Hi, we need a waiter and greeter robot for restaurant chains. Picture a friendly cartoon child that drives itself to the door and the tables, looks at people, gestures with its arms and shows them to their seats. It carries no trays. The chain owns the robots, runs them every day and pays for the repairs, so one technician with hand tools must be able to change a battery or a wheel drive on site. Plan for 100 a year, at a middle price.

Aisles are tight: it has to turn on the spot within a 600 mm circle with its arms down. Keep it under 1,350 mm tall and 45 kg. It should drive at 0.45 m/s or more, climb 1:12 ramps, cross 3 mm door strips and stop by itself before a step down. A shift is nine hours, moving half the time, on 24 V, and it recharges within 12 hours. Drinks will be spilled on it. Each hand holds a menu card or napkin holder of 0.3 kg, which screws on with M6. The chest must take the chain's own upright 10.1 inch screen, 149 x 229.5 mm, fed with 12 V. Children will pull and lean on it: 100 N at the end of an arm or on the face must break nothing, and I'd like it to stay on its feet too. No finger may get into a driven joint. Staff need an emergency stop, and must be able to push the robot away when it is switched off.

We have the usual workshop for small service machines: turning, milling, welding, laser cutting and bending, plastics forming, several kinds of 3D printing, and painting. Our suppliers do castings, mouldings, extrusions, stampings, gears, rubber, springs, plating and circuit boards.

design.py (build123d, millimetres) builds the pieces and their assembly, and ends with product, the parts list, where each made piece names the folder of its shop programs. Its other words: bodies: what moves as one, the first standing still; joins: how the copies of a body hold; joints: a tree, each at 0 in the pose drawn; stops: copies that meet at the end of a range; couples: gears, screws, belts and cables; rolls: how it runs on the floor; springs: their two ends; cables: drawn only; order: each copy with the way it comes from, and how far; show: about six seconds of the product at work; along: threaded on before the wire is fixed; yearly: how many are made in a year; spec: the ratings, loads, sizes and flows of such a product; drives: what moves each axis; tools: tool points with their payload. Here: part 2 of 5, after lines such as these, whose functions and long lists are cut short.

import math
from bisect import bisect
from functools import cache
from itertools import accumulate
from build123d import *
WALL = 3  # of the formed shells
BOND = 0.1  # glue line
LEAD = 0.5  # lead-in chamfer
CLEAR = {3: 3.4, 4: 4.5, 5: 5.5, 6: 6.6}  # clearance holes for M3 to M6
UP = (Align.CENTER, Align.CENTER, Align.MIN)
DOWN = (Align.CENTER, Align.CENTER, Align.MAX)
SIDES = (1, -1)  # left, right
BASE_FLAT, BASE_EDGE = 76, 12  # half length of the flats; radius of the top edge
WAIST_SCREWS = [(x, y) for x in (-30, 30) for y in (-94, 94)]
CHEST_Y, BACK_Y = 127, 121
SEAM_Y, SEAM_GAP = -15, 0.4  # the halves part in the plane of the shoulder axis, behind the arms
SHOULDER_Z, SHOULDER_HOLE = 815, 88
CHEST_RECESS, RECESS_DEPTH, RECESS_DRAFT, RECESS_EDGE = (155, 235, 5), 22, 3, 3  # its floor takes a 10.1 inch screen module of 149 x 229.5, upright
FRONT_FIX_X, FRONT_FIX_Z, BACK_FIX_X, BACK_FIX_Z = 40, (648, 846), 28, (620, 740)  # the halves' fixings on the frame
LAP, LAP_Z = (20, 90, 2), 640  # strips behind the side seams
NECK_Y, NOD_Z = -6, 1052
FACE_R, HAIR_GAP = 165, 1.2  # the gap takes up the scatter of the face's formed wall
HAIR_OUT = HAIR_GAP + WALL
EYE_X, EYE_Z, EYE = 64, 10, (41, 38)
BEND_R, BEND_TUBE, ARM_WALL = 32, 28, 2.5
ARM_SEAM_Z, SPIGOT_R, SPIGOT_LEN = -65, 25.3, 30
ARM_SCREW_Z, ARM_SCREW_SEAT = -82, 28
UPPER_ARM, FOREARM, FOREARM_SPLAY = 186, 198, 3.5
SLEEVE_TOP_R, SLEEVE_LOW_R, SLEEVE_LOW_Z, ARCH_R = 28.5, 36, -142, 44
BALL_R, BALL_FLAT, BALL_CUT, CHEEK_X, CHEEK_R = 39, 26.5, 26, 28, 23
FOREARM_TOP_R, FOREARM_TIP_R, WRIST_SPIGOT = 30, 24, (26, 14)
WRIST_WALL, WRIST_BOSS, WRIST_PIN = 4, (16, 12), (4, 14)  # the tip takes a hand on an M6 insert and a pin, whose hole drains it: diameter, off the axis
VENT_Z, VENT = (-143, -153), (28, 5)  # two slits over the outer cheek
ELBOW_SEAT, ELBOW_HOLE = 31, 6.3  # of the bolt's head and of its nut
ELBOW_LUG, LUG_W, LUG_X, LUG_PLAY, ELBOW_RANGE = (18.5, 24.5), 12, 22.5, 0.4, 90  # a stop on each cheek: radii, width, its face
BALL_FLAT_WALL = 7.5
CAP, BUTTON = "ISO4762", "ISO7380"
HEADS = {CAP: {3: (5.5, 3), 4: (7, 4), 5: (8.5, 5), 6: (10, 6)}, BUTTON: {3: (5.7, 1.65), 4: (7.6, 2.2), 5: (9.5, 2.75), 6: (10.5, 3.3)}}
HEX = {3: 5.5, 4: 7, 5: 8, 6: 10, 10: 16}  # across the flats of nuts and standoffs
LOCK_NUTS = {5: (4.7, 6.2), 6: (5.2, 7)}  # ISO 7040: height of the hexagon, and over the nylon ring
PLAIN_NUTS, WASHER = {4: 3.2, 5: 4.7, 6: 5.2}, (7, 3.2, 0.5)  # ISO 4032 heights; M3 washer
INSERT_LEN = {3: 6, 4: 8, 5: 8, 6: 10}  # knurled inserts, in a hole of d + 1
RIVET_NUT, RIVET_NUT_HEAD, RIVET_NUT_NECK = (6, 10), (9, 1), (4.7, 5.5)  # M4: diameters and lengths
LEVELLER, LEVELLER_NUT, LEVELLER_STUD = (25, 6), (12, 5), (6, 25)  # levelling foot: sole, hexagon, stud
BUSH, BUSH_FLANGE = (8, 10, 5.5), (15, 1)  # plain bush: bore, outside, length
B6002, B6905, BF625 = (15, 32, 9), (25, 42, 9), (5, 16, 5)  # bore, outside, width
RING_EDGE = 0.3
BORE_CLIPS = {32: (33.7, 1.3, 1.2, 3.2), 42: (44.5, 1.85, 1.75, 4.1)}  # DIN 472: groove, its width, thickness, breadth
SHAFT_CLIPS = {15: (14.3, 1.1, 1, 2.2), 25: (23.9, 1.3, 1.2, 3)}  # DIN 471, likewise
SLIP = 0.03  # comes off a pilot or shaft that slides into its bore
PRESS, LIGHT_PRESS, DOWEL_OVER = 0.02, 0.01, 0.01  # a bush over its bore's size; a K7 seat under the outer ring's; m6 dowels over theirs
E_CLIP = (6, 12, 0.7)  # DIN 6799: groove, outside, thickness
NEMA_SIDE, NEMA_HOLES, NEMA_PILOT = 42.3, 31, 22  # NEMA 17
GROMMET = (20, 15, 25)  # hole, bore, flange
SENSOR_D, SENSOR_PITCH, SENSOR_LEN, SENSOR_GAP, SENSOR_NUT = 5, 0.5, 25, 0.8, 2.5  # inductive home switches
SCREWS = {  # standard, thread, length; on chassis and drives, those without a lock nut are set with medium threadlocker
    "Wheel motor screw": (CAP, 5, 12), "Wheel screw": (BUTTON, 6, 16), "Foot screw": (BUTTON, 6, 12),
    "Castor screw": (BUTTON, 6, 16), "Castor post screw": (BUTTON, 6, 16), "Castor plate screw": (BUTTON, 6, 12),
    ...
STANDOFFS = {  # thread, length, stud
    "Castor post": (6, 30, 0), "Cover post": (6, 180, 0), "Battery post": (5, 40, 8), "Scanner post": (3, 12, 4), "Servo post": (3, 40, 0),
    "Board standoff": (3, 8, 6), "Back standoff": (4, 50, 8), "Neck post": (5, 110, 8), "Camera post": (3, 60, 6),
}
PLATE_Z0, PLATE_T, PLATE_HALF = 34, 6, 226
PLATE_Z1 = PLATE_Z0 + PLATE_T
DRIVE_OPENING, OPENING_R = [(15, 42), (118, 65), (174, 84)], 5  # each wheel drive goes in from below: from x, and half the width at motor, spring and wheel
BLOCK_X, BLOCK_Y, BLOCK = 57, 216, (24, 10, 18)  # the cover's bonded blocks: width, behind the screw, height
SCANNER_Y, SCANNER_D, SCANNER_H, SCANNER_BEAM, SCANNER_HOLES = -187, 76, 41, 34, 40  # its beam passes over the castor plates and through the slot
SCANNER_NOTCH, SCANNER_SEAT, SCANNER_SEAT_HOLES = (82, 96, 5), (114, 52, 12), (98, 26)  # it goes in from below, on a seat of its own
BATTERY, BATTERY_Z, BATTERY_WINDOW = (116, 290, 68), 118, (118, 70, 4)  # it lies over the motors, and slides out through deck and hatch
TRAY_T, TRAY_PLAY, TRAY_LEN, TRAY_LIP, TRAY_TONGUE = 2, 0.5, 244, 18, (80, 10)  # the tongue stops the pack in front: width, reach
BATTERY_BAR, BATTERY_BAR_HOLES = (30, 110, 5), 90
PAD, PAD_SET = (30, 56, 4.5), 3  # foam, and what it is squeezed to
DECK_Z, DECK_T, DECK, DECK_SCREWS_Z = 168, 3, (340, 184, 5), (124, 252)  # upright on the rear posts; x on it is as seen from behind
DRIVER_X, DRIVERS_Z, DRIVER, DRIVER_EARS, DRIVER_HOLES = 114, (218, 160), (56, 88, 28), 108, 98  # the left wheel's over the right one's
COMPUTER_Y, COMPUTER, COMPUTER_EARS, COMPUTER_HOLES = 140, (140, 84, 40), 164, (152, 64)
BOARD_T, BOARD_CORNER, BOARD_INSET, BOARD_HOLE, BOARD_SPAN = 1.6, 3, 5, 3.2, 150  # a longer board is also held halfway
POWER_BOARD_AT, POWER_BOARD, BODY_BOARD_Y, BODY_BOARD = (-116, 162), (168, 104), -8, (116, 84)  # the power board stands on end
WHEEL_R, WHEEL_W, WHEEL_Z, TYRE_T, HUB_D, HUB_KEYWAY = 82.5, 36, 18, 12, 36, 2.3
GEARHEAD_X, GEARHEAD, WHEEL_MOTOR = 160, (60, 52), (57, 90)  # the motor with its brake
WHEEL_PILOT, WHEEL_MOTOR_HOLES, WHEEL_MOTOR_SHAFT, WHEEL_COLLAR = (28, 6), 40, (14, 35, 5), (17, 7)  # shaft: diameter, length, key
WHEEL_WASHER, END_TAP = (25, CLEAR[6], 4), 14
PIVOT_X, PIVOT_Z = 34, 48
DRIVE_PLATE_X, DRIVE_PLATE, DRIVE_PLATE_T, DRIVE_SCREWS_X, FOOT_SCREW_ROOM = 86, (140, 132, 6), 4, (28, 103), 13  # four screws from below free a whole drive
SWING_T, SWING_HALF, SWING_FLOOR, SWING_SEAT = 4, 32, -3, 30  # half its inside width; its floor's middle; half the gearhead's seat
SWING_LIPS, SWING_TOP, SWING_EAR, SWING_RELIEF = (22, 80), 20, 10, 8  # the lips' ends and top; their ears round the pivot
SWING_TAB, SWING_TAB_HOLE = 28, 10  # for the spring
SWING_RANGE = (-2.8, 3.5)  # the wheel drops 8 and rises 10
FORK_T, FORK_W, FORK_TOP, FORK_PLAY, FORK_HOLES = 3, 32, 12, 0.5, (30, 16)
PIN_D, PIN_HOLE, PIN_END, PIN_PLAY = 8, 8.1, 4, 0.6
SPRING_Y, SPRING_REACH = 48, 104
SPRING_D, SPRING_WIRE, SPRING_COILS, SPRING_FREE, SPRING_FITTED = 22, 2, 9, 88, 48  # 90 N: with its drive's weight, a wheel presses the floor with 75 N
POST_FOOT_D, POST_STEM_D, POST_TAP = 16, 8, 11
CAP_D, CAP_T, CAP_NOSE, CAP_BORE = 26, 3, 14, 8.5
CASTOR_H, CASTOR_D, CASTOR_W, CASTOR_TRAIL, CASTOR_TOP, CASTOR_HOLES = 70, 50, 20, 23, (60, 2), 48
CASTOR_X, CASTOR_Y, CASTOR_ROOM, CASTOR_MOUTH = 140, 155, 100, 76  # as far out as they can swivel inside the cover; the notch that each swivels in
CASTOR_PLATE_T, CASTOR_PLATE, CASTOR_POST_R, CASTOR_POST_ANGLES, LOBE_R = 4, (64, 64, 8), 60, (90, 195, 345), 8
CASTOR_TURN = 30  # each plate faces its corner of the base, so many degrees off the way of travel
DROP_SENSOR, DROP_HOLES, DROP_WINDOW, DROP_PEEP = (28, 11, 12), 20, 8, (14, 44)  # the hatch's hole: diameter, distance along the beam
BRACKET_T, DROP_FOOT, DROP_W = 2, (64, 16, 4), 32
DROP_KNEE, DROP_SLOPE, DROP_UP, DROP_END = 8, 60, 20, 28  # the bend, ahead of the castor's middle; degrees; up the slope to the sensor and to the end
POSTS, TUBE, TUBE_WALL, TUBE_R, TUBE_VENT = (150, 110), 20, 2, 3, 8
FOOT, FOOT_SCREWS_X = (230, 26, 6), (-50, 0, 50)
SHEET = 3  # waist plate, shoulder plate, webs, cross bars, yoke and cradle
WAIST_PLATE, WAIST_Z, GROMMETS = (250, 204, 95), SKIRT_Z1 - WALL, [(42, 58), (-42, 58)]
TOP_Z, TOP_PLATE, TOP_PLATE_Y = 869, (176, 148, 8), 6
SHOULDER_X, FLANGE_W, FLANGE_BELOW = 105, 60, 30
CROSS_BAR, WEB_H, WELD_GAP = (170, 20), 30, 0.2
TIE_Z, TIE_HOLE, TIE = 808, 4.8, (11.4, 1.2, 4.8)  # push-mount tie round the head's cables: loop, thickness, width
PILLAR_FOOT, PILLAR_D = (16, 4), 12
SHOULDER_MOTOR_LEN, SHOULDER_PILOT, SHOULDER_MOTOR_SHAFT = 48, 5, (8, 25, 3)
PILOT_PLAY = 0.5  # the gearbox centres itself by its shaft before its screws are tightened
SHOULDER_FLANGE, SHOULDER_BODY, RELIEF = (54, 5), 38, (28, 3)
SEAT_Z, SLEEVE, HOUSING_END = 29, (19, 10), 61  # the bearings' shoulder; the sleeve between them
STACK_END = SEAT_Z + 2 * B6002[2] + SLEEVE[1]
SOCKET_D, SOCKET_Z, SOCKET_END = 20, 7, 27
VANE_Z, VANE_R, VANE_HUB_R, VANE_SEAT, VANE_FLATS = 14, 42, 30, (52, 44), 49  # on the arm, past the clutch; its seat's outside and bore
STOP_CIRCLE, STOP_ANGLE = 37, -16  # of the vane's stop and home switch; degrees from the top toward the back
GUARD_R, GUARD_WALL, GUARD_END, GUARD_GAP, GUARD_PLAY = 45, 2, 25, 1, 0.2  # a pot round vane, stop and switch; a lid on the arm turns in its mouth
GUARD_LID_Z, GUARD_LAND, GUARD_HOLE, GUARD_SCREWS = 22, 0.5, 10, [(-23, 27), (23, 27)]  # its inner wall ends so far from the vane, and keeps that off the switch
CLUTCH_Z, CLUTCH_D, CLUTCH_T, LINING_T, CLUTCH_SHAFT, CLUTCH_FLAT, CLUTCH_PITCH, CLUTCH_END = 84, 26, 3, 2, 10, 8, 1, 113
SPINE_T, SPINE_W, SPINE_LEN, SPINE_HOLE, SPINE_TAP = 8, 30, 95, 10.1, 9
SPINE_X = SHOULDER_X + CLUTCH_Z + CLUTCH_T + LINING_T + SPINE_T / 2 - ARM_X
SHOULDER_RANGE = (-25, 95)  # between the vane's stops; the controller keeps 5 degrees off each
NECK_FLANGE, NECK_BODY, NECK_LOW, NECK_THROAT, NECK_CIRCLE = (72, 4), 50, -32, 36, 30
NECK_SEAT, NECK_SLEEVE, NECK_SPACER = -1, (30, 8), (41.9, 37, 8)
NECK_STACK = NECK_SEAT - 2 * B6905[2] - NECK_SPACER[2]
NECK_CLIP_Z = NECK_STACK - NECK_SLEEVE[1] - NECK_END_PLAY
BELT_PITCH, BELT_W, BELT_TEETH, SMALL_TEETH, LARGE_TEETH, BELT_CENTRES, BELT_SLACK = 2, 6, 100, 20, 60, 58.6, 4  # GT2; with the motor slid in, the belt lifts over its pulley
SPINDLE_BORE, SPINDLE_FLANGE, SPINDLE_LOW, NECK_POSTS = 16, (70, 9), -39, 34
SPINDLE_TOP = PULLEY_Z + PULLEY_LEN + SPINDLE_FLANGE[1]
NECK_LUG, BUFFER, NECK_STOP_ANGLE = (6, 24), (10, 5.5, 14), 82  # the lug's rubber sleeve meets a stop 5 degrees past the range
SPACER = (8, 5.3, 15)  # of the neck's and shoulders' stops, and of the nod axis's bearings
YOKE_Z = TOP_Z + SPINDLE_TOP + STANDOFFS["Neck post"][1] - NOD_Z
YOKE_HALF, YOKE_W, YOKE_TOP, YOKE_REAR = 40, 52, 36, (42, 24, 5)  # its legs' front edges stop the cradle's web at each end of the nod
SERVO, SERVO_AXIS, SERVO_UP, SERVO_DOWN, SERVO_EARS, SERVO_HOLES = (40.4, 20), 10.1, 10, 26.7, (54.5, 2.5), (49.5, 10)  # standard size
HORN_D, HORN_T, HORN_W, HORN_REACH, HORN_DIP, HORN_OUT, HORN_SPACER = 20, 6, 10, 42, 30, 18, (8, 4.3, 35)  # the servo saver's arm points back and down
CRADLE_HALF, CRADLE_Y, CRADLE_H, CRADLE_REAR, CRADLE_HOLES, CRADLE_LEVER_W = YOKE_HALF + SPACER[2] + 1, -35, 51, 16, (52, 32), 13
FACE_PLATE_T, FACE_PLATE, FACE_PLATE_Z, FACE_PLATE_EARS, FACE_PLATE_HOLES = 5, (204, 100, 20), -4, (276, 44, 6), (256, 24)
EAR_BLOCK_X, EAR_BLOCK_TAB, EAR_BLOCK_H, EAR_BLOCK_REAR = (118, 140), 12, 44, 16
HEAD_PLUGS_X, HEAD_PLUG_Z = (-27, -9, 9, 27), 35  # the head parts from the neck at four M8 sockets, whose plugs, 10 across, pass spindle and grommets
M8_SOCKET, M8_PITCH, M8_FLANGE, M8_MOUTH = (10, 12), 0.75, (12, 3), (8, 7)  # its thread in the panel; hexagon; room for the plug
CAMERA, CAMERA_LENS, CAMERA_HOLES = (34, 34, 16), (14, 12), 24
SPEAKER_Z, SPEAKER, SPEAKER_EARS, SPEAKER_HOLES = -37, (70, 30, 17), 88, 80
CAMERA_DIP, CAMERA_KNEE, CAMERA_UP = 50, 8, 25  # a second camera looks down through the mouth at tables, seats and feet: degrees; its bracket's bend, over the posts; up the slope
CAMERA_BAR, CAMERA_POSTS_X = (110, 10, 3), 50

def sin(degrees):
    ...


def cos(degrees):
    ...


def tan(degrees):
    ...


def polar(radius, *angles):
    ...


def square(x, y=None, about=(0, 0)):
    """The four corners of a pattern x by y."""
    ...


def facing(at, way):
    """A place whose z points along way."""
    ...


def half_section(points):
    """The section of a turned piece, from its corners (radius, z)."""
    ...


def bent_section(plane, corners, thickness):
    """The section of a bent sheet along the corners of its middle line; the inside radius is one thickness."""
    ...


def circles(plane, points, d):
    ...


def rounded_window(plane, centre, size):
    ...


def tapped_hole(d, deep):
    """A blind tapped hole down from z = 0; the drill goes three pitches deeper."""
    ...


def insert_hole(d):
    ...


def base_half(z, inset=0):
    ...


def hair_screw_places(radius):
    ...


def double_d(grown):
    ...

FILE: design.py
@cache
def make_upper_arm():
    """A cone that ends in two cheeks, flush with the elbow ball. The elbow axis is x, at z = 0."""
    top, low, cheek = ARM_SEAM_Z + UPPER_ARM, SLEEVE_LOW_Z + UPPER_ARM, BALL_R + 0.5
    bore = SPIGOT_R + 0.2
    with BuildPart() as arm:
        with BuildSketch(Plane.XZ):
            with BuildLine():
                Polyline((CHEEK_X - 2, -CHEEK_R - 4), (CHEEK_X - 2, low - 8), (SLEEVE_LOW_R - 3, low), (bore + 2, top - SPIGOT_LEN - 6), (bore, top - SPIGOT_LEN - 2), (bore, top - LEAD), (bore + LEAD, top), (SLEEVE_TOP_R, top), (SLEEVE_LOW_R, low))
                TangentArc((SLEEVE_LOW_R, low), (cheek, 0), tangent=(SLEEVE_LOW_R - SLEEVE_TOP_R, low - top))
                RadiusArc((cheek, 0), (CHEEK_X - 2, -CHEEK_R - 4), cheek)
            make_face()
        revolve(axis=Axis.Z)
        with BuildSketch(Plane.XZ):  # the arch in front and behind
            Circle(ARCH_R)
            Rectangle(2 * CHEEK_X, 2 * ARCH_R, mode=Mode.INTERSECT)
        extrude(amount=50, both=True, mode=Mode.SUBTRACT)
        with BuildSketch(Plane.YZ):  # the cheeks' outline
            with Locations((0, 30)):
                Rectangle(100, 100, align=(Align.CENTER, Align.MAX))
            Circle(CHEEK_R, mode=Mode.SUBTRACT)
            Rectangle(2 * CHEEK_R, 40, align=(Align.CENTER, Align.MIN), mode=Mode.SUBTRACT)
        extrude(amount=50, both=True, mode=Mode.SUBTRACT)
        extrude(circles(Plane.YZ, [(0, 0)], ELBOW_HOLE), 50, both=True, mode=Mode.SUBTRACT)
        extrude(circles(Plane.YZ.offset(ELBOW_SEAT), [(0, 0)], HEADS[CAP][6][0] + 1), 10, mode=Mode.SUBTRACT)
        with BuildSketch(Plane.YZ.offset(-ELBOW_SEAT)):
            RegularPolygon(HEX[6] / 2 + BOND, 6, major_radius=False)
        extrude(amount=-10, mode=Mode.SUBTRACT)
        for side in SIDES:
            with BuildSketch(Plane.YZ.offset(side * LUG_X)):
                Circle(ELBOW_LUG[1])
                Circle(ELBOW_LUG[0], mode=Mode.SUBTRACT)
                Rectangle(LUG_W, BALL_R, align=(Align.CENTER, Align.MIN), mode=Mode.INTERSECT)
            extrude(amount=side * (CHEEK_X - LUG_X))
        extrude(circles(Plane.XZ, [(SPINE_X, ARM_SCREW_Z + UPPER_ARM)], CLEAR[4]), 40, both=True, mode=Mode.SUBTRACT)
        for side in SIDES:
            extrude(circles(Plane.XZ.offset(side * ARM_SCREW_SEAT), [(SPINE_X, ARM_SCREW_Z + UPPER_ARM)], 8), side * 10, mode=Mode.SUBTRACT)
        with BuildSketch(Plane.YZ):
            with Locations(*[(0, z + UPPER_ARM) for z in VENT_Z]):
                SlotOverall(*VENT)
        extrude(amount=50, mode=Mode.SUBTRACT)
    return arm.part


@cache
def make_elbow_ball():
    spigot_r, spigot_len = WRIST_SPIGOT
    end = LUG_W / 2 + BOND / 2
    with BuildPart() as ball:
        Sphere(BALL_R, rotation=(0, 0, 90))
        with Locations((0, 0, -BALL_CUT)):
            Box(2 * BALL_FLAT, 100, 100, align=UP, mode=Mode.INTERSECT)
            Cylinder(spigot_r, spigot_len, align=DOWN)
        chamfer(ball.edges().group_by(Axis.Z)[0], LEAD)
        with BuildPart(mode=Mode.SUBTRACT):
            Sphere(BALL_R - ARM_WALL, rotation=(0, 0, 90))
            with Locations((0, 0, 3 - BALL_CUT)):
                Box(2 * (BALL_FLAT - BALL_FLAT_WALL), 100, 100, align=UP, mode=Mode.INTERSECT)
            with Locations((0, 0, 4 - BALL_CUT)):
                Cylinder(spigot_r - 4, 30, align=DOWN)
            Cylinder(6.5, 100, rotation=(0, 90, 0), mode=Mode.SUBTRACT)  # the tube that bears the bolt's squeeze
        Cylinder(ELBOW_HOLE / 2, 100, rotation=(0, 90, 0), mode=Mode.SUBTRACT)
        for side in SIDES:  # a quarter turn of groove for each cheek's stop, which comes in from above
            with BuildSketch(Plane.YZ.offset(side * (LUG_X - LUG_PLAY))):
                Circle(ELBOW_LUG[1] + LUG_PLAY)
                Circle(ELBOW_LUG[0] - LUG_PLAY, mode=Mode.SUBTRACT)
                with Locations((end, -end)):
                    Rectangle(BALL_R, BALL_R, align=(Align.MAX, Align.MIN), mode=Mode.INTERSECT)
                with Locations((end, sum(ELBOW_LUG) / 2)):
                    Rectangle(LUG_W + 2 * LUG_PLAY, BALL_R, align=(Align.MAX, Align.MIN))
            extrude(amount=side * BALL_R, mode=Mode.SUBTRACT)
    return ball.part


FOREARM_PLANE = Plane(origin=(0, 0, -BALL_CUT), x_dir=(cos(FOREARM_SPLAY), 0, sin(FOREARM_SPLAY)), z_dir=(sin(FOREARM_SPLAY), 0, -cos(FOREARM_SPLAY)))
WRIST_PLANE = FOREARM_PLANE.offset(FOREARM - BALL_CUT)


@cache
def make_forearm():
    """A tapered tube with a blunt end, which splays away from the skirt."""
    spigot_r, spigot_len = WRIST_SPIGOT
    length = FOREARM - BALL_CUT
    with BuildPart() as arm:
        with Locations(FOREARM_PLANE.offset(-3)):
            Cone(FOREARM_TOP_R, FOREARM_TIP_R, length + 3, align=UP)
        fillet(arm.edges().filter_by(GeomType.CIRCLE).sort_by(Axis.Z)[0], 3)
        split(bisect_by=Plane.XY.offset(-BALL_CUT), keep=Keep.BOTTOM)
        with Locations(FOREARM_PLANE.offset(spigot_len - 2)):
            Cone(spigot_r - 1, FOREARM_TIP_R - 2, length - spigot_len + 2 - WRIST_WALL, align=UP, mode=Mode.SUBTRACT)
        with Locations((0, 0, -BALL_CUT)):
            Cylinder(spigot_r + BOND, spigot_len + 1, align=DOWN, mode=Mode.SUBTRACT)
        extrude(circles(WRIST_PLANE, [(0, 0)], WRIST_BOSS[0]), -WRIST_BOSS[1])
        extrude(circles(WRIST_PLANE, [(0, 0)], 6 + 1 + BOND), -WRIST_BOSS[1], mode=Mode.SUBTRACT)
        extrude(circles(WRIST_PLANE, [(WRIST_PIN[1], 0)], WRIST_PIN[0]), -WRIST_WALL, mode=Mode.SUBTRACT)
    return arm.part


# ======== Blocks that are screwed to their mates first, and then bonded into the shells


@cache
def make_cover_block():
    """Its slanted face lies on the base cover's wall; a screw from below draws it onto the bottom plate."""
    width, behind, height = BLOCK
    wall = [(base_half(PLATE_Z1 + z, WALL + BOND) - BLOCK_Y, z) for z in (0, height)]
    with BuildPart() as block:
        with BuildSketch(Plane.YZ):
            Polygon((-behind, 0), *wall, (0, height), (-behind, height - 6), align=None)
        extrude(amount=width / 2, both=True)
        add(insert_hole(5), mode=Mode.SUBTRACT)
    return block.part


PILLAR_Y = POSTS[1] / 2 + TUBE / 2 + SHEET  # the cross bars' outer faces
PILLAR_LEN = CHEST_Y - RECESS_DEPTH - PILLAR_Y


@cache
def make_chest_pillar():
    foot_r, foot_t = PILLAR_FOOT[0] / 2, PILLAR_FOOT[1]
    with BuildPart() as pillar:
        revolve(half_section([(0, 0), (foot_r, 0), (foot_r, foot_t), (PILLAR_D / 2, 2 * foot_t), (PILLAR_D / 2, PILLAR_LEN), (0, PILLAR_LEN)]), Axis.Z)
        with Locations((0, 0, PILLAR_LEN)):
            add(insert_hole(4), mode=Mode.SUBTRACT)
    return pillar.part


@cache
def make_seam_strip():
    with BuildPart() as strip:
        extrude(rounded_window(Plane.XY, (0, 0), (*LAP[:2], 4)), LAP[2])
    return strip.part


FACE_PLATE_Y = CRADLE_Y - FACE_PLATE_T  # its front
HAIR_INSERT_R = FACE_R + HAIR_GAP - 2 * BOND


@cache
def make_ear_block():
    """Carries the face on the face plate. Its step stops the face's rim, and carries the back hair on two screws."""
    tab_x, body_x = EAR_BLOCK_X
    front, out = FACE_PLATE_Y - EAR_BLOCK_TAB, FACE_R + HAIR_OUT
    with BuildPart() as block:
        with BuildSketch():
            Polygon((tab_x, front), (out, front), (out, EAR_BLOCK_REAR), (body_x, EAR_BLOCK_REAR), (body_x, FACE_PLATE_Y), (tab_x, FACE_PLATE_Y), align=None)
        extrude(amount=EAR_BLOCK_H / 2, both=True)
        Sphere(FACE_R + HAIR_GAP - BOND / 2, rotation=(0, 0, 180), mode=Mode.INTERSECT)
        with BuildPart(mode=Mode.SUBTRACT):
            with Locations((0, BOND, 0)):
                Box(2 * out, out, 2 * EAR_BLOCK_H, align=(Align.CENTER, Align.MAX, Align.CENTER))
            Sphere(FACE_R - WALL - BOND, rotation=(0, 0, 90), mode=Mode.SUBTRACT)
        with Locations(*[facing((x, FACE_PLATE_Y, z), (0, 1, 0)) for x, z in square(*FACE_PLATE_HOLES)]):
            add(insert_hole(4), mode=Mode.SUBTRACT)
        with Locations(*hair_screw_places(HAIR_INSERT_R)):
            add(insert_hole(3), mode=Mode.SUBTRACT)
    return block.part


# ======== Chassis

FOOT_SCREWS = [(x, s * POSTS[1] / 2) for s in SIDES for x in FOOT_SCREWS_X]
CASTORS = [(s * CASTOR_X, t * CASTOR_Y) for t in (-1, 1) for s in SIDES]
CASTOR_MOUNTS = [Pos(x, y, CASTOR_H) * Rot(0, 0, math.copysign(CASTOR_TURN if y < 0 else 180 - CASTOR_TURN, x)) for x, y in CASTORS]
CASTOR_POSTS = [tuple((mount * Pos(*p)).position)[:2] for mount in CASTOR_MOUNTS for p in polar(CASTOR_POST_R, *CASTOR_POST_ANGLES)]
DROP_BRACKETS = [mount * Pos(0, 0, CASTOR_PLATE_T) for mount in CASTOR_MOUNTS]
DROP_FLANGE = Pos(0, -DROP_KNEE, BRACKET_T / 2) * Rot(-DROP_SLOPE, 0, 0)
DROP_SEAT = DROP_FLANGE * Pos(0, -DROP_UP, BRACKET_T / 2)
DROP_SENSORS = [bracket * DROP_SEAT for bracket in DROP_BRACKETS]
PEEP_HOLES = [sensor * Pos(0, 0, -DROP_PEEP[1]) * Rot(DROP_SLOPE + 90, 0, 0) for sensor in DROP_SENSORS[2:]]
LEFT_DRIVE_SCREWS = [(x, s * POSTS[1] / 2) for x in DRIVE_SCREWS_X for s in SIDES]
DRIVE_SCREWS = [(s * x, y) for s in SIDES for x, y in LEFT_DRIVE_SCREWS]
SWING_SCREWS = [p for s in SIDES for p in square(*FORK_HOLES[::-1], about=(s * PIVOT_X, 0))]
SPRING_POSTS = [(s * (PIVOT_X + SPRING_REACH), s * SPRING_Y) for s in SIDES]
COVER_SCREWS = square(2 * BLOCK_X, 2 * BLOCK_Y)
SCANNER_SCREWS, SCANNER_SEAT_SCREWS = square(SCANNER_HOLES, about=(0, SCANNER_Y)), square(*SCANNER_SEAT_HOLES, about=(0, SCANNER_Y))
DECK_Y = POSTS[1] / 2 + TUBE / 2 + PLAIN_NUTS[5] + DECK_T  # its back; the nuts that make its screws captive stand it off the posts
BATTERY_Y, BATTERY_MIDDLE = DECK_Y + STANDOFFS["Battery post"][1] - PAD_SET - BATTERY[1] / 2, BATTERY_Z + BATTERY[2] / 2
BATTERY_POSTS = [(0, BATTERY_MIDDLE + s * BATTERY_BAR_HOLES / 2) for s in SIDES]
DRIVER_SCREWS = [(DRIVER_X + s * DRIVER_HOLES / 2, z) for z in DRIVERS_Z for s in SIDES]
DECK_BOLTS = [(s * POSTS[0] / 2, z) for z in DECK_SCREWS_Z for s in SIDES]
COMPUTER_SCREWS = square(*COMPUTER_HOLES, about=(0, COMPUTER_Y))


def board_holes(size, about=(0, 0)):
    length, width = (side - 2 * BOARD_INSET for side in size)
    return square(length, width, about) + [(about[0], about[1] + s * width / 2) for s in SIDES if length > BOARD_SPAN]


@cache
def make_bottom_plate():
    holes = {
        CASTOR_ROOM: CASTORS,
        CLEAR[6]: FOOT_SCREWS + DRIVE_SCREWS + CASTOR_POSTS,
        CLEAR[5]: COVER_SCREWS,
        4: SCANNER_SEAT_SCREWS,  # tapped
        3: COMPUTER_SCREWS,  # tapped
    }
    with BuildPart() as plate:
        with BuildSketch():
            RectangleRounded(2 * PLATE_HALF, 2 * PLATE_HALF, PLATE_HALF - BASE_FLAT)
            for start, half in DRIVE_OPENING:
                with Locations(*[(s * (start + PLATE_HALF / 2), 0) for s in SIDES]):
                    RectangleRounded(PLATE_HALF, 2 * half, OPENING_R, mode=Mode.SUBTRACT)
            with Locations(*[mount * Pos(0, -CASTOR_ROOM / 2, -CASTOR_H) for mount in CASTOR_MOUNTS]):
                Rectangle(CASTOR_MOUTH, CASTOR_ROOM, mode=Mode.SUBTRACT)
            add(rounded_window(Plane.XY, (0, SCANNER_Y), SCANNER_NOTCH), mode=Mode.SUBTRACT)
            for d, places in holes.items():
                add(circles(Plane.XY, places, d), mode=Mode.SUBTRACT)
        extrude(amount=PLATE_T)
    return plate.part


@cache
def make_sleeve(shaft_d=B6002[0], size=SLEEVE):
    """Stands against a bearing's inner ring."""
    bore, r, length = shaft_d / 2 + 0.05, size[0] / 2, size[1]
    with BuildPart() as sleeve:
        revolve(half_section([(bore, 0), (r, 0), (r, length), (bore + LEAD, length), (bore, length - LEAD)]), Axis.Z)
    return sleeve.part


def make_neck_sleeve():
    return make_sleeve(B6905[0], NECK_SLEEVE)


def make_wheel_washer():
    """Clamps the hub against the shaft's shoulder."""
    return make_ring(*WHEEL_WASHER)


@cache
def make_castor_plate():
    lobes = polar(CASTOR_POST_R, *CASTOR_POST_ANGLES)
    with BuildPart() as plate:
        with BuildSketch() as outline:
            RectangleRounded(*CASTOR_PLATE)
            for angle in CASTOR_POST_ANGLES:
                with Locations(*polar(CASTOR_POST_R / 2, angle)):
                    SlotCenterToCenter(CASTOR_POST_R, 2 * LOBE_R, rotation=angle)
            roots = outline.vertices().filter_by(lambda v: Vector(v).length < CASTOR_PLATE[0] / 2 + LOBE_R / 2)
            fillet(roots, LOBE_R / 2)
            add(circles(Plane.XY, lobes + square(CASTOR_HOLES), CLEAR[6]), mode=Mode.SUBTRACT)
        extrude(amount=CASTOR_PLATE_T)
    return plate.part


@cache
def make_drop_bracket():
    """The castor's two inner bolts clamp its foot; the sensor looks through its sloping end."""
    end = (DROP_FLANGE * Pos(0, -DROP_END, 0)).position
    with BuildPart() as bracket:
        extrude(bent_section(Plane.YZ, [(CASTOR_HOLES / 2, BRACKET_T / 2), (-DROP_KNEE, BRACKET_T / 2), (end.Y, end.Z)], BRACKET_T), DROP_W / 2, both=True)
        extrude(rounded_window(Plane.XY, (0, CASTOR_HOLES / 2), DROP_FOOT), BRACKET_T)
        extrude(circles(Plane.XY, [(s * CASTOR_HOLES / 2, CASTOR_HOLES / 2) for s in SIDES], CLEAR[6]), BRACKET_T, mode=Mode.SUBTRACT)
        extrude(circles(Plane(DROP_SEAT), [(0, 0)], DROP_WINDOW), -BRACKET_T, mode=Mode.SUBTRACT)
        extrude(circles(Plane(DROP_SEAT), [(s * DROP_HOLES / 2, 0) for s in SIDES], 3), -BRACKET_T, mode=Mode.SUBTRACT)  # tapped
    return bracket.part


@cache
def make_scanner_seat():
    """It lies under the bottom plate's notch, and carries the scanner on four posts."""
    with BuildPart() as seat:
        with BuildSketch():
            RectangleRounded(*SCANNER_SEAT)
            add(circles(Plane.XY, square(SCANNER_HOLES), CLEAR[3]), mode=Mode.SUBTRACT)
            add(circles(Plane.XY, square(*SCANNER_SEAT_HOLES), CLEAR[4]), mode=Mode.SUBTRACT)
        extrude(amount=SHEET)
    return seat.part


@cache
def make_drive_plate():
    """Carries a swing arm's fork and its spring post, and is screwed from below to the frame's foot bars."""
    with BuildPart() as plate:
        with BuildSketch():
            add(rounded_window(Plane.XY, (DRIVE_PLATE_X, 0), DRIVE_PLATE))
            add(circles(Plane.XY, LEFT_DRIVE_SCREWS, CLEAR[6]), mode=Mode.SUBTRACT)
            add(circles(Plane.XY, FOOT_SCREWS, FOOT_SCREW_ROOM), mode=Mode.SUBTRACT)
            add(circles(Plane.XY, SWING_SCREWS + SPRING_POSTS, CLEAR[5]), mode=Mode.SUBTRACT)
        extrude(amount=DRIVE_PLATE_T)
    return plate.part


@cache
def make_swing_arm():
    """A trough under the gear motor, with its end bent up for the gearhead. Its lips run on as ears round the pivot, and a tab at one side takes the spring."""
    reach, axle = GEARHEAD_X - PIVOT_X, (0, WHEEL_R - PIVOT_Z)
    (start, end), lip, knee = SWING_LIPS, SWING_HALF + SWING_T / 2, SWING_FLOOR + 1.5 * SWING_T
    seat, underside, upright = Plane.YZ.offset(reach), Plane.XY.offset(SWING_FLOOR - SWING_T / 2), reach + SWING_T / 2
    with BuildPart() as arm:
        extrude(bent_section(Plane.XZ, [(start, SWING_FLOOR), (upright, SWING_FLOOR), (upright, axle[1] + SWING_SEAT)], SWING_T), SWING_HALF - SWING_T, both=True)
        fillet(arm.edges().filter_by(Axis.X).group_by(Axis.Z)[-1], 2 * SWING_T)
        extrude(bent_section(Plane.YZ.offset(start), [(-lip, SWING_TOP), (-lip, SWING_FLOOR), (lip, SWING_FLOOR), (lip, SWING_TOP)], SWING_T), end - start)
        with BuildSketch(*[Plane.XZ.offset(s * lip) for s in SIDES]) as ear:
            Polygon((-SWING_EAR, -SWING_EAR), (start - SWING_RELIEF, -SWING_EAR), (start - SWING_RELIEF, knee), (start, knee), (start, SWING_TOP), (-SWING_EAR, SWING_TOP), align=None)
            fillet(ear.vertices().filter_by(lambda v: v.X < 0 or v.Y < 0), 2 * SWING_T)
        extrude(amount=SWING_T / 2, both=True)
        extrude(rounded_window(underside, (SPRING_REACH, SPRING_Y / 2), (SWING_TAB, SPRING_Y + SWING_TAB, 2 * SWING_T)), SWING_T)
        extrude(circles(underside, [(SPRING_REACH, SPRING_Y)], SWING_TAB_HOLE), SWING_T, mode=Mode.SUBTRACT)
        extrude(circles(Plane.XZ, [(0, 0)], BUSH[1]), 2 * lip, both=True, mode=Mode.SUBTRACT)  # reamed
        extrude(circles(seat, [axle], WHEEL_PILOT[0] + 0.3), SWING_T, mode=Mode.SUBTRACT)
        extrude(circles(seat, square(WHEEL_MOTOR_HOLES, about=axle), CLEAR[5]), SWING_T, mode=Mode.SUBTRACT)
    return arm.part


FORK_HALF, PIVOT_RISE = SWING_HALF - BUSH_FLANGE[1] - FORK_PLAY, PIVOT_Z - PLATE_Z0  # the fork stands between the bushes' flanges


@cache
def make_swing_fork():
    x, z, top = FORK_HALF - FORK_T / 2, FORK_T / 2, PIVOT_RISE + FORK_TOP
    with BuildPart() as fork:
        extrude(bent_section(Plane.XZ, [(-x, top), (-x, z), (x, z), (x, top)], FORK_T), FORK_W / 2, both=True)
        fillet(fork.edges().filter_by(Axis.X).group_by(Axis.Z)[-1], FORK_TOP)
        extrude(circles(Plane.YZ, [(0, PIVOT_RISE)], PIN_HOLE), FORK_HALF, both=True, mode=Mode.SUBTRACT)
        extrude(circles(Plane.XY, square(*FORK_HOLES), CLEAR[5]), FORK_T, mode=Mode.SUBTRACT)
    return fork.part


PIN_GRIP = 2 * (SWING_HALF - BUSH_FLANGE[1] + BUSH[2]) + PIN_PLAY


@cache
def make_swing_pin():
    """Bright bar, with a groove for an E-clip at each end."""
    r, groove_r, groove, end = PIN_D / 2, E_CLIP[0] / 2, PIN_GRIP / 2, PIN_GRIP / 2 + PIN_END
    past = groove + E_CLIP[2] + 0.1
    half = [(r, groove), (groove_r, groove), (groove_r, past), (r, past), (r, end - LEAD), (r - LEAD, end), (0, end)]
    with BuildPart() as pin:
        revolve(half_section([(x, -z) for x, z in half[::-1]] + half), Axis.Z)
    return pin.part


SPRING_Z = PIVOT_Z + SWING_FLOOR + SWING_T / 2
POST_FOOT = SPRING_Z - SWING_T - PLATE_Z0 + (SPRING_REACH + POST_FOOT_D / 2) * tan(SWING_RANGE[0])
POST_LEN = SPRING_Z + SPRING_FITTED - PLATE_Z0
CAP_LEN = SPRING_FITTED - (SPRING_REACH + CAP_NOSE / 2) * tan(SWING_RANGE[1])


@cache
def make_spring_post():
    """Its foot stops the swing arm when the robot is lifted."""
    foot, stem = POST_FOOT_D / 2, POST_STEM_D / 2
    with BuildPart() as post:
        revolve(half_section([(0, 0), (foot, 0), (foot, POST_FOOT), (stem, POST_FOOT), (stem, POST_LEN - LEAD), (stem - LEAD, POST_LEN), (0, POST_LEN)]), Axis.Z)
        with Locations((0, 0, POST_LEN), Rot(180, 0, 0)):
            add(tapped_hole(5, POST_TAP), mode=Mode.SUBTRACT)
    return post.part


@cache
def make_spring_cap():
    """Its nose guides the spring, and stops the swing arm on the way up."""
    bore, nose = CAP_BORE / 2, CAP_NOSE / 2
    with BuildPart() as cap:
        revolve(half_section([(CLEAR[5] / 2, CAP_T), (CLEAR[5] / 2, 0), (bore, 0), (bore, -CAP_LEN), (nose, -CAP_LEN), (nose, 0), (CAP_D / 2, 0), (CAP_D / 2, CAP_T)]), Axis.Z)
    return cap.part


@cache
def make_wheel_spring():
    """The room that the coils take, as fitted."""
    return make_ring(SPRING_D, SPRING_D - 2 * SPRING_WIRE, SPRING_FITTED)


@cache
def make_battery_tray():
    """Welded into the frame. The pack's front lies against its tongue, at y = 0."""
    x, z, (width, reach) = BATTERY[0] / 2 + TRAY_PLAY + TRAY_T / 2, TRAY_T / 2, TRAY_TONGUE
    with BuildPart() as tray:
        extrude(bent_section(Plane.XZ.offset(-reach), [(-x, TRAY_LIP), (-x, z), (x, z), (x, TRAY_LIP)], TRAY_T), reach - TRAY_LEN)
        extrude(bent_section(Plane.YZ, [(reach, z), (-z, z), (-z, TRAY_LIP)], TRAY_T), width / 2, both=True)
        top = tray.edges().group_by(Axis.Z)[-1]
        fillet(top.group_by(SortBy.LENGTH)[0], 4)
    return tray.part


@cache
def make_battery_bar():
    """Its pad presses the pack against the tray's tongue. y is up."""
    with BuildPart() as bar:
        with BuildSketch():
            RectangleRounded(*BATTERY_BAR)
            add(circles(Plane.XY, [(0, s * BATTERY_BAR_HOLES / 2) for s in SIDES], CLEAR[5]), mode=Mode.SUBTRACT)
        extrude(amount=SHEET)
    return bar.part


@cache
def make_deck():
    """Power board and wheel drivers are on its back, which is z = 0 and faces the hatch. Its window keeps the battery down. y is up."""
    board_feet = [(POWER_BOARD_AT[0] - y, POWER_BOARD_AT[1] + x) for x, y in board_holes(POWER_BOARD)]
    with BuildPart() as deck:
        with BuildSketch():
            add(rounded_window(Plane.XY, (0, DECK_Z), DECK))
            add(rounded_window(Plane.XY, (0, BATTERY_MIDDLE), BATTERY_WINDOW), mode=Mode.SUBTRACT)
            add(circles(Plane.XY, DECK_BOLTS, CLEAR[5]), mode=Mode.SUBTRACT)
            for d, places in {5: BATTERY_POSTS, 4: DRIVER_SCREWS, 3: board_feet}.items():
                add(circles(Plane.XY, places, d), mode=Mode.SUBTRACT)  # tapped
        extrude(amount=-DECK_T)
    return deck.part


def bare_board(size):
    with BuildPart() as board:
        with BuildSketch():
            RectangleRounded(*size, BOARD_CORNER)
            add(circles(Plane.XY, board_holes(size), BOARD_HOLE), mode=Mode.SUBTRACT)
        extrude(amount=BOARD_T)
    return board.part


@cache
def make_power_board():
    """Fuses, charging diode, the stop circuit with its relays and their supervisor, the brakes' relay, and the 12 V converter."""
    return bare_board(POWER_BOARD)


@cache
def make_body_board():
    """Controller, three stepper drivers and the 7.4 V and 5 V converters."""
    return bare_board(BODY_BOARD)


# ======== Welded frame

POST_Z0, POST_Z1 = PLATE_Z1 + FOOT[2], TOP_Z - SHEET
NECK_SCREWS = polar(NECK_CIRCLE, 45, 135, 225, 315)
NECK_STOPS = polar(NECK_CIRCLE, NECK_STOP_ANGLE - 90, -NECK_STOP_ANGLE - 90)
HOME = (0, -NECK_CIRCLE)  # the neck's lug stands over its home switch
NECK_MOTOR_SCREWS = square(NEMA_HOLES, about=(0, BELT_CENTRES))
STOP_HALF = math.degrees(math.asin(SPACER[0] / 2 / STOP_CIRCLE))
VANE_GAP = (STOP_ANGLE - STOP_HALF - SHOULDER_RANGE[1], STOP_ANGLE + STOP_HALF - SHOULDER_RANGE[0])  # its rear edge lies over the home switch when the arm hangs
SHOULDER_STOP, SHOULDER_HOME = polar(STOP_CIRCLE, 90 - STOP_ANGLE, 90 - VANE_GAP[1])  # y and z from the shoulder axis


@cache
def make_post():
    with BuildPart() as post:
        with BuildSketch():
            RectangleRounded(TUBE, TUBE, TUBE_R)
            RectangleRounded(TUBE - 2 * TUBE_WALL, TUBE - 2 * TUBE_WALL, TUBE_R - TUBE_WALL, mode=Mode.SUBTRACT)
        extrude(amount=POST_Z1 - POST_Z0)
        extrude(circles(Plane.XZ, [(0, z - POST_Z0) for z in DECK_SCREWS_Z], CLEAR[5]), TUBE, both=True, mode=Mode.SUBTRACT)
    return post.part


@cache
def make_foot_bar():
    with BuildPart() as bar:
        with BuildSketch():
            RectangleRounded(*FOOT[:2], 5)
            add(circles(Plane.XY, [(x, 0) for x, y in FOOT_SCREWS + DRIVE_SCREWS if y > 0], 6), mode=Mode.SUBTRACT)  # tapped
            add(circles(Plane.XY, [(s * POSTS[0] / 2, 0) for s in SIDES], TUBE_VENT), mode=Mode.SUBTRACT)
        extrude(amount=FOOT[2])
    return bar.part


@cache
def make_waist_plate():
    with BuildPart() as plate:
        with BuildSketch():
            RectangleRounded(*WAIST_PLATE)
            with Locations(*square(*POSTS)):
                RectangleRounded(TUBE + 0.4, TUBE + 0.4, TUBE_R, mode=Mode.SUBTRACT)
            add(circles(Plane.XY, GROMMETS, GROMMET[0]), mode=Mode.SUBTRACT)
            add(circles(Plane.XY, WAIST_SCREWS + board_holes(BODY_BOARD, (0, BODY_BOARD_Y)), 3), mode=Mode.SUBTRACT)  # tapped
        extrude(amount=-SHEET)
    return plate.part


@cache
def make_cross_bar():
    """In front it takes the chest's screws, behind the back's standoffs. In the base two carry the battery's tray, and one keeps the pack down."""
    with BuildPart() as bar:
        with BuildSketch():
            RectangleRounded(*CROSS_BAR, 3)
            add(circles(Plane.XY, [(s * x, 0) for x in (FRONT_FIX_X, BACK_FIX_X) for s in SIDES], CLEAR[4]), mode=Mode.SUBTRACT)
        extrude(amount=SHEET)
    return bar.part


@cache
def make_shoulder_web():
    """Two of them box in the shoulder plate's flanges, against a sideways pull on an arm."""
    with BuildPart() as web:
        with BuildSketch():
            RectangleRounded(2 * (SHOULDER_X - WELD_GAP), WEB_H, 1)
            add(circles(Plane.XY, [(0, TIE_Z - SHOULDER_Z)], TIE_HOLE), mode=Mode.SUBTRACT)
        extrude(amount=SHEET)
    return web.part

@cache
def make_shoulder_plate():
    """The frame's top, about the neck's axis, with a flange bent down for each shoulder drive."""
    x, axis = SHOULDER_X + SHEET / 2, (SEAM_Y - NECK_Y, SHOULDER_Z - TOP_Z)
    low = axis[1] - FLANGE_BELOW
    with BuildPart() as plate:
        extrude(bent_section(Plane.XZ.offset(-axis[0]), [(-x, low), (-x, -SHEET / 2), (x, -SHEET / 2), (x, low)], SHEET), FLANGE_W / 2, both=True)
        fillet(plate.edges().filter_by(Axis.X).group_by(Axis.Z)[0], 12)
        extrude(rounded_window(Plane.XY, (0, TOP_PLATE_Y - NECK_Y), TOP_PLATE), -SHEET)
        with BuildSketch(Plane.YZ):  # each gear motor drops out downward
            with Locations((axis[0], low)):
                SlotCenterToCenter(2 * FLANGE_BELOW, NEMA_PILOT + 0.3, rotation=90)
        extrude(amount=2 * x, both=True, mode=Mode.SUBTRACT)
        flanges = Plane.YZ.shift_origin((0, *axis))
        for points, d in ((square(NEMA_HOLES), CLEAR[3]), ([SHOULDER_STOP], CLEAR[5]), (GUARD_SCREWS, 3), ([SHOULDER_HOME], SENSOR_D)):  # the last two tapped, the switch's fine
            extrude(circles(flanges, points, d), 2 * x, both=True, mode=Mode.SUBTRACT)
        with BuildSketch():
            Circle(NECK_BODY / 2 + 0.15)
            with Locations((0, BELT_CENTRES)):  # the motor slides to tighten the belt
                SlotCenterToCenter(2 * BELT_SLACK, NEMA_PILOT + 0.3, rotation=90)
            with Locations(*NECK_MOTOR_SCREWS):
                SlotCenterToCenter(2 * BELT_SLACK, CLEAR[3], rotation=90)
            add(circles(Plane.XY, NECK_STOPS, CLEAR[5]))
            add(circles(Plane.XY, NECK_SCREWS, 3))  # tapped
            add(circles(Plane.XY, [HOME], SENSOR_D))  # tapped, fine
        extrude(amount=-SHEET, mode=Mode.SUBTRACT)
    return plate.part


# ======== Shoulder drives


@cache
def make_shoulder_housing():
    pilot, relief_r, relief_z = (NEMA_PILOT + PILOT_PLAY) / 2, RELIEF[0] / 2, SEAT_Z - RELIEF[1]
    flange, top, body = SHOULDER_FLANGE[0] / 2, SHEET + SHOULDER_FLANGE[1], SHOULDER_BODY / 2
    r, (groove, width, _, _) = B6002[1] / 2, BORE_CLIPS[B6002[1]]
    outside = [(flange, SHEET), (flange, top - LEAD), (flange - LEAD, top), (body, top), (body, HOUSING_END - LEAD), (body - LEAD, HOUSING_END)]
    seat = [(r + LEAD, HOUSING_END), (r, HOUSING_END - LEAD), (r, STACK_END + width), (groove / 2, STACK_END + width), (groove / 2, STACK_END), (r, STACK_END), (r, SEAT_Z)]
    with BuildPart() as housing:
        revolve(half_section([*outside, *seat, (relief_r, SEAT_Z), (relief_r, relief_z), (pilot, relief_z), (pilot, SHEET + LEAD), (pilot + LEAD, SHEET)]), Axis.Z)
        extrude(circles(Plane.XY, square(NEMA_HOLES), CLEAR[3]), SEAT_Z, mode=Mode.SUBTRACT)
    return housing.part


@cache
def make_shoulder_shaft():
    """Its socket goes over the gearbox's shaft and key. Its end, M10 x 1 with a flat, carries the clutch."""
    (d, length, key), (groove, width, _, _) = SHOULDER_MOTOR_SHAFT, SHAFT_CLIPS[B6002[0]]
    bore, hub, r, tip = d / 2, SOCKET_D / 2, B6002[0] / 2, CLUTCH_SHAFT / 2
    socket = [(0, SOCKET_END + bore * tan(31)), (bore, SOCKET_END), (bore, SOCKET_Z + LEAD), (bore + LEAD, SOCKET_Z), (hub, SOCKET_Z), (hub, SEAT_Z), (r, SEAT_Z)]
    seat = [(r, STACK_END), (groove / 2, STACK_END), (groove / 2, STACK_END + width), (r, STACK_END + width), (r, CLUTCH_Z - LEAD), (r - LEAD, CLUTCH_Z)]
    with BuildPart() as shaft:
        revolve(half_section([*socket, *seat, (tip, CLUTCH_Z), (tip, CLUTCH_END - 1), (tip - 1, CLUTCH_END), (0, CLUTCH_END)]), Axis.Z)
        with BuildSketch(Plane.XZ):
            with Locations((0, SOCKET_Z)):
                SlotOverall(2 * (length - SOCKET_Z), key, rotation=90)
        extrude(amount=SOCKET_D, mode=Mode.SUBTRACT)
        with Locations((0, tip - CLUTCH_FLAT, CLUTCH_Z)):
            Box(CLUTCH_SHAFT, tip, CLUTCH_END, align=(Align.CENTER, Align.MAX, Align.MIN), mode=Mode.SUBTRACT)
    return shaft.part


@cache
def make_shoulder_vane():
    """It turns with the arm, whatever the clutch does. It covers the home switch while the arm is behind the plumb line, and its gap's ends meet the stop.
    x is toward the back and y up; on the right arm it is turned over."""
    front, rear = (90 - angle for angle in VANE_GAP)
    with BuildPart() as vane:
        with BuildSketch():
            Circle(VANE_R)
            Polygon((0, 0), *polar(2 * VANE_R, rear, (front + rear) / 2, front), align=None, mode=Mode.SUBTRACT)
            Circle(VANE_HUB_R)
            add(double_d(BOND), mode=Mode.SUBTRACT)
        extrude(amount=SHEET)
    return vane.part


@cache
def make_shoulder_guard():
    """A ring-shaped pot round the housing's flange, which keeps fingers from the vane, its stop and its switch."""
    bore, floor, land, mouth = SHOULDER_FLANGE[0] / 2 + GUARD_PLAY, SHEET + GUARD_WALL, VANE_Z - GUARD_LAND, GUARD_R - GUARD_WALL
    outer = [(GUARD_R, SHEET), (GUARD_R, GUARD_END), (mouth + LEAD, GUARD_END), (mouth, GUARD_END - LEAD), (mouth, floor)]
    with BuildPart() as guard:
        revolve(half_section([(bore + LEAD, SHEET), *outer, (VANE_HUB_R, floor), (VANE_HUB_R, land), (bore, land), (bore, SHEET + LEAD)]), Axis.Z)
        extrude(circles(Plane.XY, polar(STOP_CIRCLE, 90 - STOP_ANGLE, 90 + STOP_ANGLE), GUARD_HOLE), floor, mode=Mode.SUBTRACT)
        extrude(circles(Plane.XY, GUARD_SCREWS, CLEAR[3]), floor, mode=Mode.SUBTRACT)
    return guard.part


@cache
def make_clutch_plate():
    with BuildPart() as plate:
        with BuildSketch():
            Circle(CLUTCH_D / 2)
            with BuildSketch(mode=Mode.SUBTRACT):
                Circle(CLUTCH_SHAFT / 2 + 0.1)
                with Locations((0, CLUTCH_SHAFT / 2 - CLUTCH_FLAT - 0.1)):
                    Rectangle(CLUTCH_D, CLUTCH_D, align=(Align.CENTER, Align.MAX), mode=Mode.SUBTRACT)
        extrude(amount=CLUTCH_T)
    return plate.part


@cache
def make_arm_spine():
    """The clutch grips its head; the arm's two screws go into its edges. y is up."""
    with BuildPart() as spine:
        with BuildSketch() as outline:
            Circle(SPINE_W / 2)
            Rectangle(SPINE_W, SPINE_LEN, align=(Align.CENTER, Align.MAX))
            fillet(outline.vertices().group_by(Axis.Y)[0], 3)
            Circle(SPINE_HOLE / 2, mode=Mode.SUBTRACT)
        extrude(amount=SPINE_T)
        with Locations(*[facing((s * SPINE_W / 2, ARM_SCREW_Z, SPINE_T / 2), (s, 0, 0)) for s in SIDES]):
            add(tapped_hole(4, SPINE_TAP), mode=Mode.SUBTRACT)
    return spine.part


# ======== Neck and head bracket


@cache
def make_neck_housing():
    r, body, flange, top = B6905[1] / 2, NECK_BODY / 2, NECK_FLANGE[0] / 2, NECK_FLANGE[1]
    groove, width, _, _ = BORE_CLIPS[B6905[1]]
    bore = [(NECK_THROAT / 2, top), (NECK_THROAT / 2, NECK_SEAT), (r, NECK_SEAT), (r, NECK_STACK), (groove / 2, NECK_STACK), (groove / 2, NECK_STACK - width), (r, NECK_STACK - width), (r, NECK_LOW + LEAD), (r + LEAD, NECK_LOW)]
    with BuildPart() as housing:
        revolve(half_section([*bore, (body - LEAD, NECK_LOW), (body, NECK_LOW + LEAD), (body, 0), (flange, 0), (flange, top)]), Axis.Z)
        extrude(circles(Plane.XY, NECK_SCREWS, CLEAR[3]), top, mode=Mode.SUBTRACT)
        extrude(circles(Plane.XY, [HOME, *NECK_STOPS], CLEAR[5]), top, mode=Mode.SUBTRACT)
    return housing.part


def make_neck_spacer():
    """Between the outer rings, which slide into their H7 seat by hand."""
    return make_ring(*NECK_SPACER)


@cache
def make_neck_spindle():
    """Hollow, for the head's cables."""
    r, bore, flange, under = B6905[0] / 2, SPINDLE_BORE / 2, SPINDLE_FLANGE[0] / 2, SPINDLE_TOP - SPINDLE_FLANGE[1]
    groove, width, _, _ = SHAFT_CLIPS[B6905[0]]
    seat = [(r - LEAD, SPINDLE_LOW), (r, SPINDLE_LOW + LEAD), (r, NECK_CLIP_Z - width), (groove / 2, NECK_CLIP_Z - width), (groove / 2, NECK_CLIP_Z), (r, NECK_CLIP_Z), (r, under)]
    with BuildPart() as spindle:
        revolve(half_section([*seat, (flange, under), (flange, SPINDLE_TOP), (bore + 1, SPINDLE_TOP), (bore, SPINDLE_TOP - 1), (bore, SPINDLE_LOW + 1), (bore + 1, SPINDLE_LOW)]), Axis.Z)
        extrude(circles(Plane.XY, square(NECK_POSTS), 5), SPINDLE_TOP, mode=Mode.SUBTRACT)  # tapped
        extrude(circles(Plane.XY, [HOME], NECK_LUG[0] - LIGHT_PRESS), SPINDLE_TOP, mode=Mode.SUBTRACT)  # reamed
    return spindle.part


SERVO_PLANE = Plane(origin=(SHEET - YOKE_HALF + STANDOFFS["Servo post"][1], 0, 0), x_dir=(0, -1, 0), z_dir=(1, 0, 0))
SERVO_MIDDLE = (SERVO_AXIS - SERVO[0] / 2, 0)
SERVO_SCREWS = square(*SERVO_HOLES, about=SERVO_MIDDLE)
(HORN_TIP,) = polar(HORN_REACH, 180 - HORN_DIP)


@cache
def make_yoke():
    """Each leg holds a bearing's screw. The servo stands between them, on posts from the right one."""
    x, z, leg = YOKE_HALF - SHEET / 2, YOKE_Z + SHEET / 2, SERVO_PLANE.offset(-STANDOFFS["Servo post"][1])
    with BuildPart() as yoke:
        extrude(bent_section(Plane.XZ, [(-x, YOKE_TOP), (-x, z), (x, z), (x, YOKE_TOP)], SHEET), YOKE_W / 2, both=True)
        fillet(yoke.edges().filter_by(Axis.X).group_by(Axis.Z)[-1], SHEET)
        extrude(rounded_window(leg, (-YOKE_REAR[0] / 2, 0), YOKE_REAR), -SHEET)
        extrude(circles(leg, SERVO_SCREWS, CLEAR[3]), -SHEET, mode=Mode.SUBTRACT)
        extrude(circles(Plane.YZ, [(0, 0)], CLEAR[5]), YOKE_HALF, both=True, mode=Mode.SUBTRACT)
        extrude(circles(Plane.XY, square(NECK_POSTS), CLEAR[5]), YOKE_Z, mode=Mode.SUBTRACT)
        extrude(circles(Plane.XY, [(0, 0)], GROMMET[0]), YOKE_Z, mode=Mode.SUBTRACT)
    return yoke.part


@cache
def make_cradle():
    """Nods round the yoke on two ball bearings. The servo saver drives its left arm through a slot, and bears none of the head's weight."""
    x, y, arm = CRADLE_HALF + SHEET / 2, CRADLE_Y + SHEET / 2, Plane.YZ.offset(CRADLE_HALF)
    with BuildPart() as cradle:
        extrude(bent_section(Plane.XY, [(-x, CRADLE_REAR), (-x, y), (x, y), (x, CRADLE_REAR)], SHEET), CRADLE_H / 2, both=True)
        fillet(cradle.edges().filter_by(Axis.X).group_by(Axis.Y)[-1], CRADLE_REAR)
        with BuildSketch(arm):
            SlotCenterPoint(*polar(HORN_REACH / 2, -HORN_DIP), *polar(HORN_REACH, -HORN_DIP), CRADLE_LEVER_W)
        extrude(amount=SHEET)
        with BuildSketch(arm):
            with Locations(*polar(HORN_REACH, -HORN_DIP)):
                SlotCenterToCenter(1, CLEAR[4], rotation=-HORN_DIP)
        extrude(amount=SHEET, mode=Mode.SUBTRACT)
        extrude(circles(Plane.YZ, [(0, 0)], BF625[1] - LIGHT_PRESS), 2 * x, both=True, mode=Mode.SUBTRACT)  # reamed
        extrude(circles(Plane.XZ, square(*CRADLE_HOLES), CLEAR[4]), -CRADLE_Y, mode=Mode.SUBTRACT)
    return cradle.part


HEAD_PLUGS = [(x, HEAD_PLUG_Z) for x in HEAD_PLUGS_X]
CAMERA_SCREWS = [(-EYE_X, EYE_Z + s * CAMERA_HOLES / 2) for s in SIDES]
SPEAKER_SCREWS = [(s * SPEAKER_HOLES / 2, SPEAKER_Z) for s in SIDES]
CAMERA_POSTS, CAMERA_TAPS = [(s * CAMERA_POSTS_X, SPEAKER_Z) for s in SIDES], [(0, s * CAMERA_HOLES / 2) for s in SIDES]
CAMERA_FLANGE = Pos(0, CAMERA_KNEE, BRACKET_T / 2) * Rot(CAMERA_DIP, 0, 0)
CAMERA_SEAT = CAMERA_FLANGE * Pos(0, CAMERA_UP, BRACKET_T / 2)


@cache
def make_camera_bracket():
    """Stands on two posts before the speaker, and holds a camera behind the upper lip. y is up."""
    end = (CAMERA_FLANGE * Pos(0, CAMERA_UP + CAMERA[1] / 2, 0)).position
    with BuildPart() as bracket:
        extrude(bent_section(Plane.YZ, [(0, BRACKET_T / 2), (CAMERA_KNEE, BRACKET_T / 2), (end.Y, end.Z)], BRACKET_T), CAMERA[0] / 2, both=True)
        extrude(rounded_window(Plane.XY, (0, 0), CAMERA_BAR), BRACKET_T)
        extrude(circles(Plane.XY, [(x, 0) for x, _ in CAMERA_POSTS], CLEAR[3]), BRACKET_T, mode=Mode.SUBTRACT)
        extrude(circles(Plane(CAMERA_SEAT), CAMERA_TAPS, CLEAR[3]), -BRACKET_T, mode=Mode.SUBTRACT)
    return bracket.part


@cache
def make_face_plate():
    """Carries the head's shells, and the eye lights, cameras and speaker behind their openings. y is up."""
    with BuildPart() as plate:
        with BuildSketch():
            with Locations((0, FACE_PLATE_Z)):
                RectangleRounded(*FACE_PLATE)
            RectangleRounded(*FACE_PLATE_EARS)
            add(circles(Plane.XY, HEAD_PLUGS, M8_SOCKET[0]), mode=Mode.SUBTRACT)  # tapped, fine
            add(circles(Plane.XY, square(*FACE_PLATE_HOLES), CLEAR[4]), mode=Mode.SUBTRACT)
            add(circles(Plane.XY, CAMERA_SCREWS, CLEAR[3]), mode=Mode.SUBTRACT)
            add(circles(Plane.XY, square(*CRADLE_HOLES), 4), mode=Mode.SUBTRACT)  # tapped
            add(circles(Plane.XY, SPEAKER_SCREWS + CAMERA_POSTS, 3), mode=Mode.SUBTRACT)  # tapped
        extrude(amount=FACE_PLATE_T)
    return plate.part




@cache
def make_ring(outside, bore, length):
    """A washer, spacer or insert."""
    with BuildPart() as ring:
        with BuildSketch():
            Circle(outside / 2)
            Circle(bore / 2, mode=Mode.SUBTRACT)
        extrude(amount=length)
    return ring.part


@cache
def make_screw(name):
    standard, d, length = SCREWS[name]
    r, (across, high) = d / 2, HEADS[standard][d]
    tip = [(0.8 * r, -length), (r, 0.12 * d - length)]
    crown = [(across / 2, 0.9 * high), (0.45 * across, high)] if standard == CAP else [(across / 2, 0.15 * high), (0.45 * across, 0.4 * high), (0.2 * across + 0.3, high)]
    with BuildPart() as screw:
        revolve(half_section([(0, -length), *tip, (r, 0), (across / 2, 0), *crown, (0, high)]), Axis.Z)
        with BuildSketch(Plane.XY.offset(high)):
            RegularPolygon(0.4 * d if standard == CAP else 0.31 * d, 6, major_radius=False)
        extrude(amount=-0.55 * high, mode=Mode.SUBTRACT)
    return screw.part


@cache
def make_nut(d, high, flats=None):
    with BuildPart() as nut:
        with BuildSketch():
            RegularPolygon((flats or HEX[d]) / 2, 6, major_radius=False)
            Circle(d / 2, mode=Mode.SUBTRACT)
        extrude(amount=high)
    return nut.part


@cache
def make_lock_nut(d):
    with BuildPart() as nut:
        add(make_nut(d, LOCK_NUTS[d][0]))
        add(make_ring(0.94 * HEX[d], d, LOCK_NUTS[d][1]))
    return nut.part


@cache
def make_standoff(name):
    d, length, stud = STANDOFFS[name]
    with BuildPart() as standoff:
        add(make_nut(d, length))
        if stud:
            with Locations((0, 0, -stud)):
                Cylinder(d / 2, stud + max(length - 3 * d, 2), align=UP)
        elif length > 6 * d:
            with Locations((0, 0, length / 2)):
                Cylinder(d / 2, length - 6 * d)
    return standoff.part


@cache
def make_insert(d):
    with BuildPart() as insert:
        with Locations((0, 0, -INSERT_LEN[d])):
            add(make_ring(d + 1, d, INSERT_LEN[d]))
    return insert.part


@cache
def make_dowel(d, length):
    with BuildPart() as dowel:
        Cylinder((d + DOWEL_OVER) / 2, length, align=UP)
        chamfer(dowel.edges().filter_by(GeomType.CIRCLE), d / 10)
    return dowel.part


@cache
def make_rivet_nut():
    """As it is before it is set."""
    (body, length), (head, high), (neck, deep) = RIVET_NUT, RIVET_NUT_HEAD, RIVET_NUT_NECK
    with BuildPart() as nut:
        revolve(half_section([(2, -length), (body / 2, -length), (body / 2, 0), (head / 2, 0), (head / 2, high), (neck / 2, high), (neck / 2, -deep), (2, -deep)]), Axis.Z)
    return nut.part


@cache
def make_leveller():
    """Its sole is z = 0."""
    with BuildPart() as foot:
        Cylinder(LEVELLER[0] / 2, LEVELLER[1], align=UP)
        with BuildSketch(Plane.XY.offset(LEVELLER[1])):
            RegularPolygon(LEVELLER_NUT[0] / 2, 6, major_radius=False)
        extrude(amount=LEVELLER_NUT[1])
        Cylinder(LEVELLER_STUD[0] / 2, LEVELLER[1] + LEVELLER_NUT[1] + LEVELLER_STUD[1], align=UP)
    return foot.part


@cache
def make_bush():
    bore, r, (flange, thick) = BUSH[0] / 2 + SLIP, (BUSH[1] + PRESS) / 2, BUSH_FLANGE
    with BuildPart() as bush:
        revolve(half_section([(bore, thick - BUSH[2]), (r, thick - BUSH[2]), (r, 0), (flange / 2, 0), (flange / 2, thick), (bore, thick)]), Axis.Z)
    return bush.part


@cache
def make_inner_ring(bore, outside, width):
    with BuildPart() as ring:
        add(make_ring(bore + 0.32 * (outside - bore), bore, width))
        chamfer(ring.edges().filter_by(GeomType.CIRCLE).group_by(SortBy.RADIUS)[0], RING_EDGE)
    return ring.part


@cache
def make_outer_ring(bore, outside, width, flange=0):
    with BuildPart() as ring:
        add(make_ring(outside, bore + 0.32 * (outside - bore) + 0.6, width))
        if flange:
            with Locations((0, 0, width - flange)):
                add(make_ring(outside + 2 * flange, outside, flange))
        else:
            chamfer(ring.edges().filter_by(GeomType.CIRCLE).group_by(SortBy.RADIUS)[-1], RING_EDGE)
    return ring.part


@cache
def make_bore_clip(bore):
    groove, _, thick, broad = BORE_CLIPS[bore]
    with BuildPart() as clip:
        with BuildSketch():
            Circle(groove / 2)
            with Locations((0, -0.2 * broad)):
                Circle(groove / 2 - 0.8 * broad, mode=Mode.SUBTRACT)
            with Locations(*polar(groove / 2 - 0.8 * broad, -70, -110)):
                Circle(0.7 * broad)
                Circle(0.3 * broad, mode=Mode.SUBTRACT)
            Rectangle(2 * broad, groove, align=(Align.CENTER, Align.MAX), mode=Mode.SUBTRACT)
        extrude(amount=thick)
    return clip.part
